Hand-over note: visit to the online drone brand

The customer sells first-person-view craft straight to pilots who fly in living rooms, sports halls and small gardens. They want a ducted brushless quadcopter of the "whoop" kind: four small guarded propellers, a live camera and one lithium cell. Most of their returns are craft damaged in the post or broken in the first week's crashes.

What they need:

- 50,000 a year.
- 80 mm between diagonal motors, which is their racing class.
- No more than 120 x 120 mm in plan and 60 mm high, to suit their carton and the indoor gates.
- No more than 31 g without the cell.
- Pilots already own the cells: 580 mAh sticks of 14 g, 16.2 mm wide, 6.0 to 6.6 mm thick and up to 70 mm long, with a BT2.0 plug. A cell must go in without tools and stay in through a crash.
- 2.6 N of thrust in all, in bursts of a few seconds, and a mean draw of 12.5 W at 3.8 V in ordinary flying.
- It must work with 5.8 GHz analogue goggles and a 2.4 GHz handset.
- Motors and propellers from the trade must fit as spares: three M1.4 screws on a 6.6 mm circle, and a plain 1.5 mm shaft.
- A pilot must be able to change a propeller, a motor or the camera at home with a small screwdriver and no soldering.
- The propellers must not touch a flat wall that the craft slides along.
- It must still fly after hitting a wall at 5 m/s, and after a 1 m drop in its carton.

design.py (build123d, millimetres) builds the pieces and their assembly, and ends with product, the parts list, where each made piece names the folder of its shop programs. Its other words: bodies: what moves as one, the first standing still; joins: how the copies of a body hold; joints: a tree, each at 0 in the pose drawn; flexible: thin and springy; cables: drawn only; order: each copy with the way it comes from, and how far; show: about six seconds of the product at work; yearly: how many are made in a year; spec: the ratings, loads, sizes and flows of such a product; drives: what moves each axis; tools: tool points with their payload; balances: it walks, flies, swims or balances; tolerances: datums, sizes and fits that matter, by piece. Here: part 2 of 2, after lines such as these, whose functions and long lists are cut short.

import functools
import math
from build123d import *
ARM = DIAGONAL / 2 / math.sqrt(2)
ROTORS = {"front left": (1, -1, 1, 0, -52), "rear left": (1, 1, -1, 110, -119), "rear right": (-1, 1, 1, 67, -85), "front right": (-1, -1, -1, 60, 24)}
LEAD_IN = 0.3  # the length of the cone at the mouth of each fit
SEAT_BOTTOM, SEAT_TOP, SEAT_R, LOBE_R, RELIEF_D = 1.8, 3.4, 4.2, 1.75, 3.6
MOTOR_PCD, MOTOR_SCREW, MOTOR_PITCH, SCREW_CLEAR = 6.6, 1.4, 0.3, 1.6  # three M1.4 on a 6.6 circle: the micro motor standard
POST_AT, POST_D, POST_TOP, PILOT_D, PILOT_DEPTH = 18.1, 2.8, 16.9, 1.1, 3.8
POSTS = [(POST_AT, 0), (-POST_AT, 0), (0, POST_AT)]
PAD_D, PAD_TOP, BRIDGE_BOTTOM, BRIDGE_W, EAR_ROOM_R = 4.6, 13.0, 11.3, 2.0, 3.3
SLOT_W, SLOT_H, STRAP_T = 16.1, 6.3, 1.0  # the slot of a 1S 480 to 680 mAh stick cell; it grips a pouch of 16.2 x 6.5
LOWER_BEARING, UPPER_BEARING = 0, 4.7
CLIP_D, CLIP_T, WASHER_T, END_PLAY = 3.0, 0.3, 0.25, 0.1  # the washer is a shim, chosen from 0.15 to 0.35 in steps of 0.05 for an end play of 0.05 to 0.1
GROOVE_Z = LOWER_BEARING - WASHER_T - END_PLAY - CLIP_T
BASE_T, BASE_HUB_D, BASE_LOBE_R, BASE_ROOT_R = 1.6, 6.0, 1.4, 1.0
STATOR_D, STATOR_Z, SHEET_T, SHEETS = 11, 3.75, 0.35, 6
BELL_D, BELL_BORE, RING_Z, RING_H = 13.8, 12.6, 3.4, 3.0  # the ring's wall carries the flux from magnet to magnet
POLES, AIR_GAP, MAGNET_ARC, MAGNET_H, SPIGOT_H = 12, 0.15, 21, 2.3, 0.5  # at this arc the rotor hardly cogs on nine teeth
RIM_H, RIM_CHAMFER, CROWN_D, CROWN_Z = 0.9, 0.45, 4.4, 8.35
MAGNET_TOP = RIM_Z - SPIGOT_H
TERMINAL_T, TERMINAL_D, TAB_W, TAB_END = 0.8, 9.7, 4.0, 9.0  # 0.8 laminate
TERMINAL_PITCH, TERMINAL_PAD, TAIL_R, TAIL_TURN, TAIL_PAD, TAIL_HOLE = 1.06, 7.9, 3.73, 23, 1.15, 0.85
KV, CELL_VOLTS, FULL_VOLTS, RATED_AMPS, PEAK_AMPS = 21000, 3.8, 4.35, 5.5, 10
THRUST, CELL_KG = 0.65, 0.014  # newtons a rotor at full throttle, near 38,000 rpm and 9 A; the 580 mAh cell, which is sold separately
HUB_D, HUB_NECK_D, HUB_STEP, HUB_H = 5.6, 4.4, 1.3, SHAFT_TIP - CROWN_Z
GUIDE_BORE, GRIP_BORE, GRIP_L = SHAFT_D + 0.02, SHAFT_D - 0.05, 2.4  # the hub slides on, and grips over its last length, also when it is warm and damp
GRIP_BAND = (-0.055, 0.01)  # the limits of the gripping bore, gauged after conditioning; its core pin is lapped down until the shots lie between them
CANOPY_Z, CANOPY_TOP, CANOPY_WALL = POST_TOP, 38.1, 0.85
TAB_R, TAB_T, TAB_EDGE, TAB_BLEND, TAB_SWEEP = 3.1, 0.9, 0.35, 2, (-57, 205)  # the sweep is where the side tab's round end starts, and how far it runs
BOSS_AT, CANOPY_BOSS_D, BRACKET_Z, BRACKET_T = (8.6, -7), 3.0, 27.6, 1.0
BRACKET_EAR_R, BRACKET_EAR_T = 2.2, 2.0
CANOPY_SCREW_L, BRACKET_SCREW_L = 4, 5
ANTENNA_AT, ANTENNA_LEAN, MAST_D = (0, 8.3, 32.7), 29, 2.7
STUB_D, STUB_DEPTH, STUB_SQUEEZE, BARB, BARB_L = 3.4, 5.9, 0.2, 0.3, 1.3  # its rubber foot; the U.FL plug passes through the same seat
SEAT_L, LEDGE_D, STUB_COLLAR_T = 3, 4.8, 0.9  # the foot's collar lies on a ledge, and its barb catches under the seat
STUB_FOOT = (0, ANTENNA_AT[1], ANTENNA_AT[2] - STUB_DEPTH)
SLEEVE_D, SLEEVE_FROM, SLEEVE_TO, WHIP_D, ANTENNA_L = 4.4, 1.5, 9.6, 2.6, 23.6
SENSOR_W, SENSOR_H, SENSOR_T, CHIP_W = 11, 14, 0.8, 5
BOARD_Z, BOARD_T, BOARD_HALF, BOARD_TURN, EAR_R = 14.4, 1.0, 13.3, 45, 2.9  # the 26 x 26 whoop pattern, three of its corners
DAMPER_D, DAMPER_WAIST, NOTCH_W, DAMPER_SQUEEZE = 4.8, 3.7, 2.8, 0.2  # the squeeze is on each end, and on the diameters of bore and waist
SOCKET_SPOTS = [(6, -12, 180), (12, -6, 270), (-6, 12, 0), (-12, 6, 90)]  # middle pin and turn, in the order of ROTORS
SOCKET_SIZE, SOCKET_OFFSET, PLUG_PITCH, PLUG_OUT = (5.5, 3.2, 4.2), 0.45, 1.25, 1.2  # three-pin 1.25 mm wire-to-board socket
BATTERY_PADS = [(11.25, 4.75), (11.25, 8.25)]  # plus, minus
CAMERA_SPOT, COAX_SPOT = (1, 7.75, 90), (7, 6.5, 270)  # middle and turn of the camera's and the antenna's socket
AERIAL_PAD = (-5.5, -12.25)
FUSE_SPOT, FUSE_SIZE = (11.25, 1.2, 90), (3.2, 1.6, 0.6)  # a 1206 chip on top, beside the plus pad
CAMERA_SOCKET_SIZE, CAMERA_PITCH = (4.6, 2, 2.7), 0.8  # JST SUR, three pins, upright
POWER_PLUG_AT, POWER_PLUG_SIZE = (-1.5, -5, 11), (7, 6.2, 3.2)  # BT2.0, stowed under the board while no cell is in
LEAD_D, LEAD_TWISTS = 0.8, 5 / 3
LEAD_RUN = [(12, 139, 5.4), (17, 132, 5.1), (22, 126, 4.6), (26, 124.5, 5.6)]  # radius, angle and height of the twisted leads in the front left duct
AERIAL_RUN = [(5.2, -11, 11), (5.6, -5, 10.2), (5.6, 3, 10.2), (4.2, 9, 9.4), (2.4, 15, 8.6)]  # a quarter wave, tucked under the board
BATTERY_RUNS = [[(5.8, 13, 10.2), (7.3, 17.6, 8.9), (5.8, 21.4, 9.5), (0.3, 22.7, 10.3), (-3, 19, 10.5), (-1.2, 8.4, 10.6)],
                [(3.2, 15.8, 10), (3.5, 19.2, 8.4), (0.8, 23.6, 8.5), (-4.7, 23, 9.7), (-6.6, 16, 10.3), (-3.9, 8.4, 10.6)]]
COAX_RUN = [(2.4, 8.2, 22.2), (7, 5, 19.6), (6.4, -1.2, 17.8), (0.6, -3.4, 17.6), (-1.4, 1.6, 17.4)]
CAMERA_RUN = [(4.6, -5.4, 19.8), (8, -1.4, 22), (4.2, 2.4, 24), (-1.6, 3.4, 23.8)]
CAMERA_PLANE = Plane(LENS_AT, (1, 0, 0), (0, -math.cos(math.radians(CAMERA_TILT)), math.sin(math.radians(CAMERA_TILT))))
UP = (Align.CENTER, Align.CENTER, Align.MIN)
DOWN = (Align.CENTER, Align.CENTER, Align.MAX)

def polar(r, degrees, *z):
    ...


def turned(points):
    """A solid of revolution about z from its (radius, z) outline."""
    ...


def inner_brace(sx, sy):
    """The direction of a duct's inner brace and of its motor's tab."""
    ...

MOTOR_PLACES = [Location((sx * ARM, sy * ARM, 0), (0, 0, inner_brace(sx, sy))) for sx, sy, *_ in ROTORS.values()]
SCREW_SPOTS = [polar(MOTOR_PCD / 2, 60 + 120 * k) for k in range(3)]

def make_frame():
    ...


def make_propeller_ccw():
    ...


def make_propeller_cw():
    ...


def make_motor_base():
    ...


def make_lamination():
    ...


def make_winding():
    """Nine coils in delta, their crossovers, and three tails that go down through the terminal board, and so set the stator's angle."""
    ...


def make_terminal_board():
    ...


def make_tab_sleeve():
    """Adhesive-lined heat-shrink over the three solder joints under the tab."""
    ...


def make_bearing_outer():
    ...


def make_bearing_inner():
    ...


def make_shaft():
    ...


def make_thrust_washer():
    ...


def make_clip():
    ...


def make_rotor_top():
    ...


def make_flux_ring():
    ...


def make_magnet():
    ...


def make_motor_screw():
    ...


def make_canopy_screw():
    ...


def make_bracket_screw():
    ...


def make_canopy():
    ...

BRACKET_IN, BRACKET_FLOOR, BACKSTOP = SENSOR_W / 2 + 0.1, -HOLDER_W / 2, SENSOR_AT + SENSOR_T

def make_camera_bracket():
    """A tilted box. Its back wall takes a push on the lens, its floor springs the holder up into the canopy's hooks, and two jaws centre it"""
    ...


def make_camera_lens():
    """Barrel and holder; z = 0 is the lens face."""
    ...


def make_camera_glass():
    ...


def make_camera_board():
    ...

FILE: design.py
def make_antenna():
    """A sleeved 5.8 GHz dipole in heat-shrink, bent back above the foot, whose collar and barb hold it both ways in the canopy's seat."""
    with BuildPart() as mast:
        add(turned([(0, 0), (MAST_D / 2, 0), (MAST_D / 2, SLEEVE_FROM - 0.4), (SLEEVE_D / 2, SLEEVE_FROM + 0.3), (SLEEVE_D / 2, SLEEVE_TO), (WHIP_D / 2, SLEEVE_TO + 1.5), (WHIP_D / 2, ANTENNA_L), (0, ANTENNA_L)]))
        fillet([e for e in mast.edges().filter_by(GeomType.CIRCLE) if 0.5 < e.arc_center.Z < SLEEVE_TO + 2], 0.5)
    with BuildPart() as part:
        r, end, collar, ledge = STUB_D / 2, -STUB_DEPTH - BARB_L, LEDGE_D / 2 - 0.1, SEAT_L - STUB_DEPTH
        add(turned([(0, end), (r - 0.4, end), (r + BARB, -STUB_DEPTH - 0.3), (r + BARB, -STUB_DEPTH), (r, -STUB_DEPTH), (r, ledge), (collar, ledge), (collar, ledge + STUB_COLLAR_T),
                    (MAST_D / 2 + 0.05, ledge + STUB_COLLAR_T + 0.5), (MAST_D / 2 + 0.05, 0), (0, 0)]))
        Sphere(MAST_D / 2 + 0.03)
        add(mast.part.rotate(Axis.X, -ANTENNA_LEAN))
    return part.part


# ================================================================ board and its fittings
def on_board(u, v, z):
    """A place given in the board's coordinates, in the product's."""
    return Vector(u, v, z).rotate(Axis.Z, BOARD_TURN) + Vector(0, 0, BOARD_Z)


EARS = [tuple(Vector(x, y).rotate(Axis.Z, -BOARD_TURN))[:2] for x, y in POSTS]


def board_outline():
    with BuildSketch() as sketch:
        RectangleRounded(2 * BOARD_HALF, 2 * BOARD_HALF, 1.5)
        with Locations(EARS):
            Circle(EAR_R)
            Circle(DAMPER_WAIST / 2, mode=Mode.SUBTRACT)
        for u, v in EARS:
            with Locations(Location((u, v), math.degrees(math.atan2(v, u)))):
                Rectangle(2 * EAR_R, NOTCH_W, align=(Align.MIN, Align.CENTER), mode=Mode.SUBTRACT)
        fillet([p for p in sketch.vertices() if any(abs(math.dist((p.X, p.Y), ear) - EAR_R) < 0.01 for ear in EARS) and min(abs(p.X), abs(p.Y)) < BOARD_HALF - 2], 1)
    return sketch.sketch


def make_main_board():
    with BuildPart() as part:
        extrude(board_outline(), amount=BOARD_T)
    return part.part


def make_damper():
    """As moulded, before the canopy's tab presses it on its pad."""
    low, high, top, r = BOARD_Z - PAD_TOP, BOARD_Z + BOARD_T - PAD_TOP, POST_TOP - PAD_TOP + DAMPER_SQUEEZE, DAMPER_D / 2
    bore, waist = (POST_D - DAMPER_SQUEEZE) / 2, (DAMPER_WAIST + DAMPER_SQUEEZE) / 2
    with BuildPart() as part:
        add(turned([(bore, -DAMPER_SQUEEZE), (r, -DAMPER_SQUEEZE), (r, low), (waist, low), (waist, high), (r, high), (r, top), (bore, top)]))
        chamfer([e for e in part.edges().filter_by(GeomType.CIRCLE) if e.radius < bore + 0.01], LEAD_IN)
        fillet([e for e in part.edges().filter_by(GeomType.CIRCLE) if e.radius > r - 0.01], 0.3)
    return part.part


def make_socket(size, wall):
    """z = 0 lies on the board; the mouth is at +z."""
    length, width, height = size
    with BuildPart() as part:
        Box(length, width, height, align=UP)
        with Locations((0, 0, height)):
            Box(length - 1.2, width - 2 * wall, height - 1.2, align=DOWN, mode=Mode.SUBTRACT)
            with Locations((0, width / 2 - wall + 0.1)):
                Box(2.2, 1, height / 2, align=DOWN, mode=Mode.SUBTRACT)  # keyway
    return part.part


def make_plug(size, wall, pitch):
    length, width, height = size
    with BuildPart() as part:
        with Locations((0, 0, 1.2)):
            Box(length - 1.18, width - 2 * wall + 0.02, height - 1.2 + PLUG_OUT, align=UP)
        with Locations((0, width / 2 - wall + 0.1, height + PLUG_OUT)):
            Box(2, wall + 0.1, height / 2 + PLUG_OUT - 0.2, align=DOWN)  # key
        with Locations([(k * pitch, 0, height + PLUG_OUT) for k in (-1, 0, 1)]):
            Box(0.8 * pitch, 0.9 * pitch, 1, align=DOWN, mode=Mode.SUBTRACT)
    return part.part


def make_motor_socket():
    return make_socket(SOCKET_SIZE, 0.5)


def make_motor_plug():
    return make_plug(SOCKET_SIZE, 0.5, PLUG_PITCH)


def make_camera_socket():
    return make_socket(CAMERA_SOCKET_SIZE, 0.3)


def make_camera_plug():
    return make_plug(CAMERA_SOCKET_SIZE, 0.3, CAMERA_PITCH)


def make_coax_socket():
    """U.FL receptacle"""
    with BuildPart() as part:
        Box(2.6, 2.6, 0.35, align=UP)
        Cylinder(1, 1.25, align=UP)
    return part.part


def make_coax_plug():
    with BuildPart() as part:
        with Locations((0, 0, 0.4)):
            Cylinder(1.25, 1.9, align=UP)
            with Locations((1.6, 0, 1.15)):
                Box(2.4, 1.4, 1.4)
            Cylinder(0.99, 0.85, align=UP, mode=Mode.SUBTRACT)
    return part.part


def make_fuse():
    """z = 0 lies on the board."""
    with BuildPart() as part:
        Box(*FUSE_SIZE, align=UP)
    return part.part


def make_power_plug():
    """BT2.0: two 1.0 mm pins in a keyed shroud that opens toward -x."""
    length, width, height = POWER_PLUG_SIZE
    with BuildPart() as part:
        Box(length, width, height)
        chamfer(part.edges().filter_by(Axis.X).group_by(Axis.Z)[-1], 0.8)
        with Locations((-length / 2, 0, -0.1)):
            Box(8, width - 1.6, height - 1.2, mode=Mode.SUBTRACT)
        with Locations([(-1, s * 1.25, -0.1) for s in (1, -1)]):
            Cylinder(0.5, 4, rotation=(0, 90, 0))
    return part.part


# ================================================================ places
STATORS = [place * Pos(0, 0, SEAT_TOP) for place in MOTOR_PLACES]
BELLS = [Location((sx * ARM, sy * ARM, SEAT_TOP), (0, 0, bell)) for sx, sy, _, _, bell in ROTORS.values()]
PROPELLERS = [Location((sx * ARM, sy * ARM, SEAT_TOP + CROWN_Z), (0, 0, turn)) for sx, sy, _, turn, _ in ROTORS.values()]
BOARD = Location((0, 0, BOARD_Z), (0, 0, BOARD_TURN))
SOCKETS = [BOARD * Location((u, v, 0), (0, 0, turn)) * Pos(0, -SOCKET_OFFSET) * Rot(180, 0, 0) for u, v, turn in SOCKET_SPOTS]
POWER_PLUG = Location(POWER_PLUG_AT, (0, 0, 90))
CAMERA_SOCKET, COAX_SOCKET, FUSE = (BOARD * Location((u, v, BOARD_T), (0, 0, turn)) for u, v, turn in (CAMERA_SPOT, COAX_SPOT, FUSE_SPOT))
COAX_PLUG = Location(COAX_SOCKET.position, (0, 0, -90))

if __name__ == "__main__":
    base, lamination, winding, terminal, sleeve = make_motor_base(), make_lamination(), make_winding(), make_terminal_board(), make_tab_sleeve()
    outer, inner, shaft, washer, clip = make_bearing_outer(), make_bearing_inner(), make_shaft(), make_thrust_washer(), make_clip()
    top, flux_ring, magnet, motor_screw, screw = make_rotor_top(), make_flux_ring(), make_magnet(), make_motor_screw(), make_canopy_screw()
    damper, socket, plug = make_damper(), make_motor_socket(), make_motor_plug()
    assembly = Compound(children=[
        Location() * make_frame(),  # Frame-1
        *[at * base for at in STATORS],  # Motor base
        *[at * Pos(0, 0, STATOR_Z + k * SHEET_T) * lamination for at in STATORS for k in range(SHEETS)],  # Stator lamination
        *[at * winding for at in STATORS],  # Stator winding
        *[at * Pos(0, 0, BASE_T) * terminal for at in STATORS],  # Terminal board
        *[at * sleeve for at in STATORS],  # Tab sleeve
        *[at * Pos(0, 0, z) * outer for at in STATORS for z in (LOWER_BEARING, UPPER_BEARING)],  # Bearing outer ring
        *[at * Pos(0, 0, z) * inner for at in BELLS for z in (LOWER_BEARING, UPPER_BEARING)],  # Bearing inner ring
        *[at * shaft for at in BELLS],  # Shaft
        *[at * Pos(0, 0, LOWER_BEARING - WASHER_T) * washer for at in BELLS],  # Thrust washer
        *[at * Pos(0, 0, GROOVE_Z) * clip for at in BELLS],  # Shaft clip
        *[at * top for at in BELLS],  # Rotor top
        *[at * Pos(0, 0, RING_Z) * flux_ring for at in BELLS],  # Flux ring
        *[at * Pos(0, 0, MAGNET_TOP - MAGNET_H) * Rot(0, 0, 360 / POLES * k - MAGNET_ARC / 2) * magnet for at in BELLS for k in range(POLES)],  # Magnet
        *[at * Pos(x, y, SEAT_BOTTOM) * Rot(180, 0, 0) * motor_screw for at in MOTOR_PLACES for x, y in SCREW_SPOTS],  # Motor screw
        *[at * make_propeller_ccw() for at in PROPELLERS[0::2]],  # Propeller CCW
        *[at * make_propeller_cw() for at in PROPELLERS[1::2]],  # Propeller CW
        BOARD * make_main_board(),  # Main board-1
        *[Pos(x, y, PAD_TOP) * damper for x, y in POSTS],  # Damper
        *[at * socket for at in SOCKETS],  # Motor socket
        *[at * plug for at in SOCKETS],  # Motor plug
        COAX_SOCKET * make_coax_socket(),  # Antenna socket-1
        COAX_PLUG * make_coax_plug(),  # Antenna plug-1
        CAMERA_SOCKET * make_camera_socket(),  # Camera socket-1
        CAMERA_SOCKET * make_camera_plug(),  # Camera plug-1
        FUSE * make_fuse(),  # Fuse-1
        POWER_PLUG * make_power_plug(),  # Battery plug-1
        Location() * make_canopy(),  # Canopy-1
        *[Pos(x, y, CANOPY_Z + TAB_T) * screw for x, y in POSTS],  # Canopy screw
        Location() * make_camera_bracket(),  # Camera bracket-1
        *[Pos(s * BOSS_AT[0], BOSS_AT[1], BRACKET_Z - BRACKET_EAR_T) * Rot(180, 0, 0) * make_bracket_screw() for s in (1, -1)],  # Bracket screw
        CAMERA_PLANE.location * make_camera_lens(),  # Camera lens-1
        CAMERA_PLANE.location * make_camera_glass(),  # Camera glass-1
        CAMERA_PLANE.location * make_camera_board(),  # Camera board-1
        Pos(ANTENNA_AT) * make_antenna(),  # Video antenna-1
    ])


# ================================================================ cables
def cable(d, finish, points, first=None, last=None):
    """A lead that moves with the frame, through these points, with the directions at its ends."""
    points = [Vector(p) for p in points]
    legs = [b - a for a, b in zip(points, points[1:])]
    ways = [Vector(first or legs[0]), *(a / a.length ** 2 + b / b.length ** 2 for a, b in zip(legs, legs[1:])), Vector(last or legs[-1])]
    return {"d": d, "finish": finish, "through": [["frame", [round(c, 2) for c in p], [round(c, 3) for c in w.normalized()]] for p, w in zip(points, ways)]}


def motor_leads(k):
    """Three twisted 28 AWG leads, from under the motor's tab to its plug."""
    sx, sy = list(ROTORS.values())[k][:2]
    at = lambda place, *p: (place * Pos(*p)).position
    run = [Vector(sx * (ARM + polar(r, turn)[0]), sy * (ARM - polar(r, turn)[1]), z) for r, turn, z in LEAD_RUN]
    path, leads = Edge.make_spline(run), []
    for wire in (-1, 0, 1):
        points = [at(STATORS[k], x, wire * TERMINAL_PITCH, BASE_T - LEAD_D / 2 - 0.05) for x in (TERMINAL_PAD, TAB_END + 0.3)]
        for step in range(1, 8):
            along = path.tangent_at(step / 8)
            side = Vector(0, 0, 1).cross(along).normalized()
            turn = math.radians(90 - 120 * wire + 360 * LEAD_TWISTS * step / 8)
            points.append(path.position_at(step / 8) + (side * math.cos(turn) + along.cross(side) * math.sin(turn)) * (0.6 * LEAD_D))
        mouth = SOCKET_SIZE[2] + PLUG_OUT
        points += [at(SOCKETS[k], wire * PLUG_PITCH, 0, mouth + out) for out in (0.2, -0.9)]
        leads.append(cable(LEAD_D, "black rubber", points, last=(0, 0, 1)))
    return leads


def camera_lead(k, finish):
    """One of the camera's three 32 AWG leads, from its pad to its plug."""
    pad = CAMERA_PLANE.from_local_coords((1.3 * (k - 1), 1 - SENSOR_H / 2, -BACKSTOP))
    mouth = CAMERA_SOCKET_SIZE[2] + PLUG_OUT
    slack = [(pad.X + 0.6, -8, 19 + 0.7 * k), *((x, y, z + 0.7 * (k - 1)) for x, y, z in CAMERA_RUN)]
    ends = [(CAMERA_SOCKET * Pos((k - 1) * CAMERA_PITCH, 0, mouth + out)).position for out in (1, -0.9)]
    return cable(0.5, finish, [pad, *slack, *ends], tuple(-CAMERA_PLANE.z_dir), (0, 0, -1))


def battery_lead(k, finish):
    pad, back = on_board(*BATTERY_PADS[k], 0), (POWER_PLUG * Pos(POWER_PLUG_SIZE[0] / 2, 2.5 * k - 1.25, 0)).position
    return cable(1.3, finish, [pad, *BATTERY_RUNS[k], back], (0, 0, -1), (0, -1, 0))


# Rails: VBAT, 3.3 to 4.35 V from the cell through the keyed BT2.0 plug and its two 22 AWG silicone leads; shunt R1 measures it. It carries 3.3 A as a flight's mean. Full throttle would take 35 to 40 A,
#   which is over the ratings of the battery plug and the motor plugs, so the flight controller caps the total at 15 A in bursts and 9 A otherwise, and each motor at what a heating test of its plug allows.
#   +5V, 1 A, through the 3 A fuse F1 and the synchronous step-up U9, which loses 0.35 W then: camera (three leads and a keyed plug, J8), video amplifier, logic.
#   +3V3, 0.5 A, from the step-down U10, which loses 0.15 W then: processor, gyro, log memory, overlay, radios. On the bench, USB feeds this rail alone, through the diode D3.
# Motors: each has its own speed controller on VBAT (U12 to U15, six MOSFETs each, 16 milliohms in the motor's path), and three twisted leads to its socket (J2 to J5).
# Sensors: gyro U2 on SPI; cell voltage and current on the processor's converter; rotor position from back-EMF. Video leaves by the coax, radio comes in by the wire aerial.
# There is no brake, encoder or stop button: disarming or a lost link stops the motors, and pulling the plug isolates the cell, which is charged outside the craft.
# The 20 A fuse F2, in VBAT beside the plus pad, is to blow only on a short, which downs the craft anyway. The speed controllers cut off a stalled rotor, and the overlay warns of a low cell.
CABLES = [*(lead for k in range(len(ROTORS)) for lead in motor_leads(k)),
          *(camera_lead(k, finish) for k, finish in enumerate(("red rubber", "yellow rubber", "black rubber"))),
          battery_lead(0, "#3c55a5 rubber"), battery_lead(1, "black rubber"),
          cable(1.13, "black rubber", [Vector(STUB_FOOT) - Vector(0, 0, BARB_L), *COAX_RUN, (COAX_PLUG * Pos(2.8, 0, 1.55)).position], (0, 0, -1), (0, 1, 0)),
          cable(0.6, "red rubber", [on_board(*AERIAL_PAD, 0), *AERIAL_RUN], (0, 0, -1))]


# ================================================================ product
def copies(piece, k, each=1):
    """The copies of a piece in the k-th motor."""
    return [f"{piece}-{k * each + n + 1}" for n in range(each)]


def propeller(k):
    return f"Propeller {'CW' if k % 2 else 'CCW'}-{k // 2 + 1}"


def rotor_body(k):
    return [propeller(k), *(f"{piece}-{k + 1}" for piece in ("Rotor top", "Flux ring", "Shaft", "Thrust washer", "Shaft clip")), *copies("Magnet", k, POLES), *copies("Bearing inner ring", k, 2)]


def motor_joins(k):
    base, winding, terminal, top, ring, shaft = (f"{piece}-{k + 1}" for piece in ("Motor base", "Stator winding", "Terminal board", "Rotor top", "Flux ring", "Shaft"))
    sheets = copies("Stator lamination", k, SHEETS)
    return [*([part, base, "glue"] for part in (terminal, *sheets, *copies("Bearing outer ring", k, 2))), *([upper, lower, "glue"] for lower, upper in zip(sheets, sheets[1:])),
            [winding, terminal, "solder"], [f"Tab sleeve-{k + 1}", terminal, "glue"],
            [winding, sheets[0], "tie"],  # wound round the teeth of the whole stack
            [shaft, top, "press"], [ring, top, "press"], *([magnet, seat, "glue"] for magnet in copies("Magnet", k, POLES) for seat in (ring, top)), [f"Shaft clip-{k + 1}", shaft, "snap"], [propeller(k), shaft, "press"],
            [f"Motor socket-{k + 1}", "Main board-1", "solder"],
            [f"Motor plug-{k + 1}", f"Motor socket-{k + 1}", "press"]]  # pushed in by hand, and held by its contacts and friction lock


def put(names, way, travel):
    return {"put": [names] if isinstance(names, str) else names, "from": [round(c, 4) for c in way], "travel": travel}


ABOVE, BELOW = (0, 0, 1), (0, 0, -1)


def motor_steps(k):
    """The magnets go into their pockets by polarity, six and six; the rotor is then balanced with putty in its recess. The stator is stacked on a keyed mandrel, bonded, coated and wound on its own."""
    n, (sx, sy, _, _, bell) = k + 1, list(ROTORS.values())[k]
    bearings = zip(copies("Bearing outer ring", k, 2), copies("Bearing inner ring", k, 2), (BELOW, ABOVE))
    magnets, (first, *sheets) = copies("Magnet", k, POLES), copies("Stator lamination", k, SHEETS)
    return [{"group": f"rotor {n}", "steps": [{"put": [f"Rotor top-{n}"]}, put(f"Shaft-{n}", BELOW, 12), put(f"Flux ring-{n}", BELOW, 12), put(magnets[0::2], BELOW, 12), put(magnets[1::2], BELOW, 12)]},
            {"group": f"stator {n}", "steps": [{"put": [first]}, *(put(sheet, ABOVE, 5) for sheet in sheets), {"put": [f"Stator winding-{n}"], "in_place": "wound"}]},
            {"group": f"motor {n}", "steps": [{"put": [f"Motor base-{n}"]}, *(put([outer, inner], way, 4) for outer, inner, way in bearings), put(f"Terminal board-{n}", ABOVE, 8), put(f"@stator {n}", ABOVE, 8),
                                              put(f"Tab sleeve-{n}", polar(1, inner_brace(sx, sy), 0), 5), put(f"@rotor {n}", ABOVE, 10), put(f"Thrust washer-{n}", BELOW, 3), put(f"Shaft clip-{n}", polar(1, bell + 180, 0), 4)]}]


MOTORS = range(len(ROTORS))
BEARING, CAMERA = "ball bearing 681X, 1.5 x 4 x 1.2", "analogue FPV camera, 173 degree glass lens, 5 V 0.5 W"
CANOPY_SCREW, BRACKET_SCREW = ({"bought": f"cross-recess washer-head tapping screw 1.4 x {length}", "finish": "#e0d4c2 nickel", "material": "steel",
                                "threads": [{"male": True, "d": 1.4, "pitch": -0.45, "from": [0, 0, 0], "to": [0, 0, -length]}]} for length in (CANOPY_SCREW_L, BRACKET_SCREW_L))
RATED_NM, PEAK_NM = (round(amps * 30 / math.pi / KV, 4) for amps in (RATED_AMPS, PEAK_AMPS))

product = {
    "name": "Ducted brushless whoop quadcopter, 80 mm",
    "yearly": 50000,
    "pieces": {
        "Frame": {"folder": "frame", "material": "PP", "finish": "#8fcdf8 plastic"},
        "Canopy": {"folder": "canopy", "material": "PP", "finish": "white plastic"},
        "Camera bracket": {"folder": "camera_bracket", "material": "PP", "finish": "white plastic", "flexible": True},
        "Propeller CCW": {"folder": "propeller_ccw", "material": "PA6", "finish": "white plastic"},
        "Propeller CW": {"folder": "propeller_cw", "material": "PA6", "finish": "white plastic"},
        "Damper": {"folder": "damper", "material": "silicone", "finish": "#3f5a55 rubber"},
        "Motor base": {"folder": "motor_base", "material": "aluminium 6061-T6", "finish": "black anodised aluminium"},
        "Rotor top": {"folder": "rotor_top", "material": "aluminium 6061-T6", "finish": "#0aa5d8 anodised aluminium"},
        "Flux ring": {"folder": "flux_ring", "material": "mild steel S235", "finish": "#7a706c nickel"},
        "Shaft": {"folder": "shaft", "material": "stainless steel 420", "finish": "stainless steel"},
        "Stator lamination": {"folder": "stator_lamination", "material": "electrical steel M270-35A", "finish": "dark grey paint"},
        "Terminal board": {"folder": "terminal_board", "material": "FR4", "finish": "black plastic"},
        "Main board": {"folder": "main_board", "material": "FR4", "finish": "black plastic"},
        "Stator winding": {"bought": "enamelled copper wire 0.2, class 180, wound as the stator of a brushless motor 1102, 21000 KV, 3.8 V 5.5 A", "finish": "copper", "material": "copper", "grams": 0.45},
        "Magnet": {"bought": "neodymium arc magnet N52H, 0.6 x 2.3", "finish": "nickel", "material": "neodymium", "grams": 0.024},
        "Bearing outer ring": {"bought": BEARING, "finish": "steel", "material": "steel", "grams": 0.05},
        "Bearing inner ring": {"bought": BEARING, "finish": "steel", "material": "steel", "grams": 0.025},
        "Thrust washer": {"bought": "brass shim washer 1.5 x 2.4 x 0.25", "finish": "brass", "material": "brass"},
        "Shaft clip": {"bought": "E-clip JIS B 2805, size 1.2", "finish": "blackened steel", "material": "spring steel", "flexible": True},
        "Tab sleeve": {"bought": "adhesive-lined heat-shrink sleeve 4 x 3", "finish": "black rubber", "material": "rubber", "grams": 0.01},

        "Motor screw": {"bought": "cross-recess pan-head screw M1.4 x 3, with thread-locking patch", "finish": "blackened steel", "material": "steel", "threads": [{"male": True, "d": MOTOR_SCREW, "pitch": MOTOR_PITCH, "from": [0, 0, 0], "to": [0, 0, -3]}]},
        "Canopy screw": CANOPY_SCREW,
        "Bracket screw": BRACKET_SCREW,
        "Motor socket": {"bought": "wire-to-board socket, 3 pins at 1.25, upright", "finish": "ivory plastic", "material": "PA6", "grams": 0.07},
        "Motor plug": {"bought": "crimp plug, 3 pins at 1.25", "finish": "ivory plastic", "material": "PA6", "grams": 0.05},
        "Camera socket": {"bought": "wire-to-board socket JST SUR, 3 pins at 0.8, upright", "finish": "ivory plastic", "material": "PA6", "grams": 0.03},
        "Camera plug": {"bought": "plug JST SUR, 3 pins at 0.8", "finish": "ivory plastic", "material": "PA6", "grams": 0.02},
        "Battery plug": {"bought": "BT2.0 battery plug, 2 poles, 4.35 V, 9 A continuous, 15 A in bursts", "finish": "white plastic", "material": "PA6", "grams": 0.3},  # with its two brass pins
        "Antenna socket": {"bought": "U.FL coaxial board socket", "finish": "gold", "material": "brass", "grams": 0.02},
        "Antenna plug": {"bought": "U.FL coaxial plug", "finish": "gold", "material": "brass", "grams": 0.04},
        "Fuse": {"bought": "high-current chip fuse, size 1206, 20 A", "finish": "white plastic", "material": "FR4", "grams": 0.01},
        "Video antenna": {"bought": "5.8 GHz sleeved dipole antenna in heat-shrink, with a barbed rubber foot", "finish": "#38383c rubber", "material": "rubber", "grams": 0.5},  # coax and a brass sleeve inside
        "Camera lens": {"bought": CAMERA, "finish": "black plastic", "material": "PC", "grams": 0.95},  # barrel and holder, with the lenses inside them
        "Camera glass": {"bought": CAMERA, "finish": "#20242a glass", "material": "glass", "grams": 0.1},
        "Camera board": {"bought": CAMERA, "finish": "#1c241e plastic", "material": "FR4", "grams": 0.4}},
    "bodies": {"frame": ["Frame-1"], **{f"{name} rotor": rotor_body(k) for k, name in enumerate(ROTORS)}},
    "joins": [*(join for k in MOTORS for join in motor_joins(k)), ["Camera lens-1", "Camera bracket-1", "clamp"], ["Camera glass-1", "Camera lens-1", "glue"], ["Video antenna-1", "Canopy-1", "snap"],
              *([f"{name} socket-1", "Main board-1", "solder"] for name in ("Antenna", "Camera")), ["Fuse-1", "Main board-1", "solder"],
              *([f"{name} plug-1", f"{name} socket-1", "press"] for name in ("Antenna", "Camera"))],  # both plugs click into their sockets
    "joints": [{"name": name, "type": "hinge", "on": "frame", "moves": f"{name} rotor", "at": [sx * ARM, sy * ARM, SEAT_TOP + RING_Z], "axis": [0, 0, spin]} for name, (sx, sy, spin, _, _) in ROTORS.items()],
    # The speed is the motor's without its propeller; with it, hover takes about 15,000 rpm
    "drives": [{"joint": name, "by": [f"Stator winding-{k + 1}", f"Flux ring-{k + 1}"], "rated": RATED_NM, "peak": PEAK_NM, "speed": 6 * KV * CELL_VOLTS, "brake": False} for k, name in enumerate(ROTORS)],
    "tools": [{"on": "Frame-1", "at": [0, 0, STRAP_T + SLOT_H / 2], "payload_kg": CELL_KG}],  # the cradle carries the cell
    "balances": True,
    "tolerances": {f"Propeller {hand}": {"features": [{"at": [GRIP_BORE / 2, 0, HUB_H - GRIP_L / 2], "size": list(GRIP_BAND)}]} for hand in ("CCW", "CW")},
    "cables": CABLES,
    "order": [*(step for k in MOTORS for step in motor_steps(k)),
              {"group": "board", "steps": [{"put": ["Main board-1"]}, put(copies("Motor socket", 0, 4), BELOW, 5), put(["Antenna socket-1", "Camera socket-1", "Fuse-1"], ABOVE, 3),
                                           *(put(f"Damper-{k + 1}", (x / POST_AT, y / POST_AT, 0), 6) for k, (x, y) in enumerate(POSTS))]},
              {"group": "camera", "steps": [{"put": ["Camera bracket-1"]}, put(["Camera lens-1", "Camera glass-1", "Camera board-1"], CAMERA_PLANE.y_dir, 14)]},
              {"group": "canopy", "steps": [{"put": ["Canopy-1"]}, {"put": ["@camera"], "path": [[0, 0.7, -0.42], [0, 0, -24]]}, put(copies("Bracket screw", 0, 2), BELOW, 16), put("Video antenna-1", ABOVE, 10)]},
              {"put": ["Frame-1"]},
              *(step for k in MOTORS for step in (put(f"@motor {k + 1}", ABOVE, 20), put(copies("Motor screw", k, 3), BELOW, 6))),
              put("Battery plug-1", ABOVE, 12), put("@board", ABOVE, 12),  # the plug hangs on the board's leads, and goes in with it
              put(["Antenna plug-1", "Camera plug-1"], ABOVE, 4), put("@canopy", ABOVE, 10), put(copies("Canopy screw", 0, 3), ABOVE, 25),
              put(copies("Motor plug", 0, 4), BELOW, 14), put([propeller(k) for k in MOTORS], ABOVE, 8)],  # each shaft's foot stands on an anvil; a propeller is prised off against the bell
    "show": [{"move": {name: 360 for name in ROTORS}, "seconds": 1.5},
             {"move": {name: 2160 for name in ROTORS}, "seconds": 2, "steady": True},
             {"move": {name: 2160 + (2160 if spin > 0 else 1440) for name, (_, _, spin, _, _) in ROTORS.items()}, "seconds": 1.5, "steady": True},
             {"move": {name: 5040 for name in ROTORS}, "seconds": 1.5}],
    "spec": {"grams": 27.56, "size": [108, 108, None], "volts": CELL_VOLTS, "watts": 12.5, "mates": [["Frame-1", "PCD 6.6"]],  # without the cell; the watts are a flight's mean
             "loads": [*({"on": propeller(k), "newtons": THRUST, "way": list(ABOVE)} for k in MOTORS), *({"joint": name, "newton_metres": PEAK_NM} for name in ROTORS)]}}
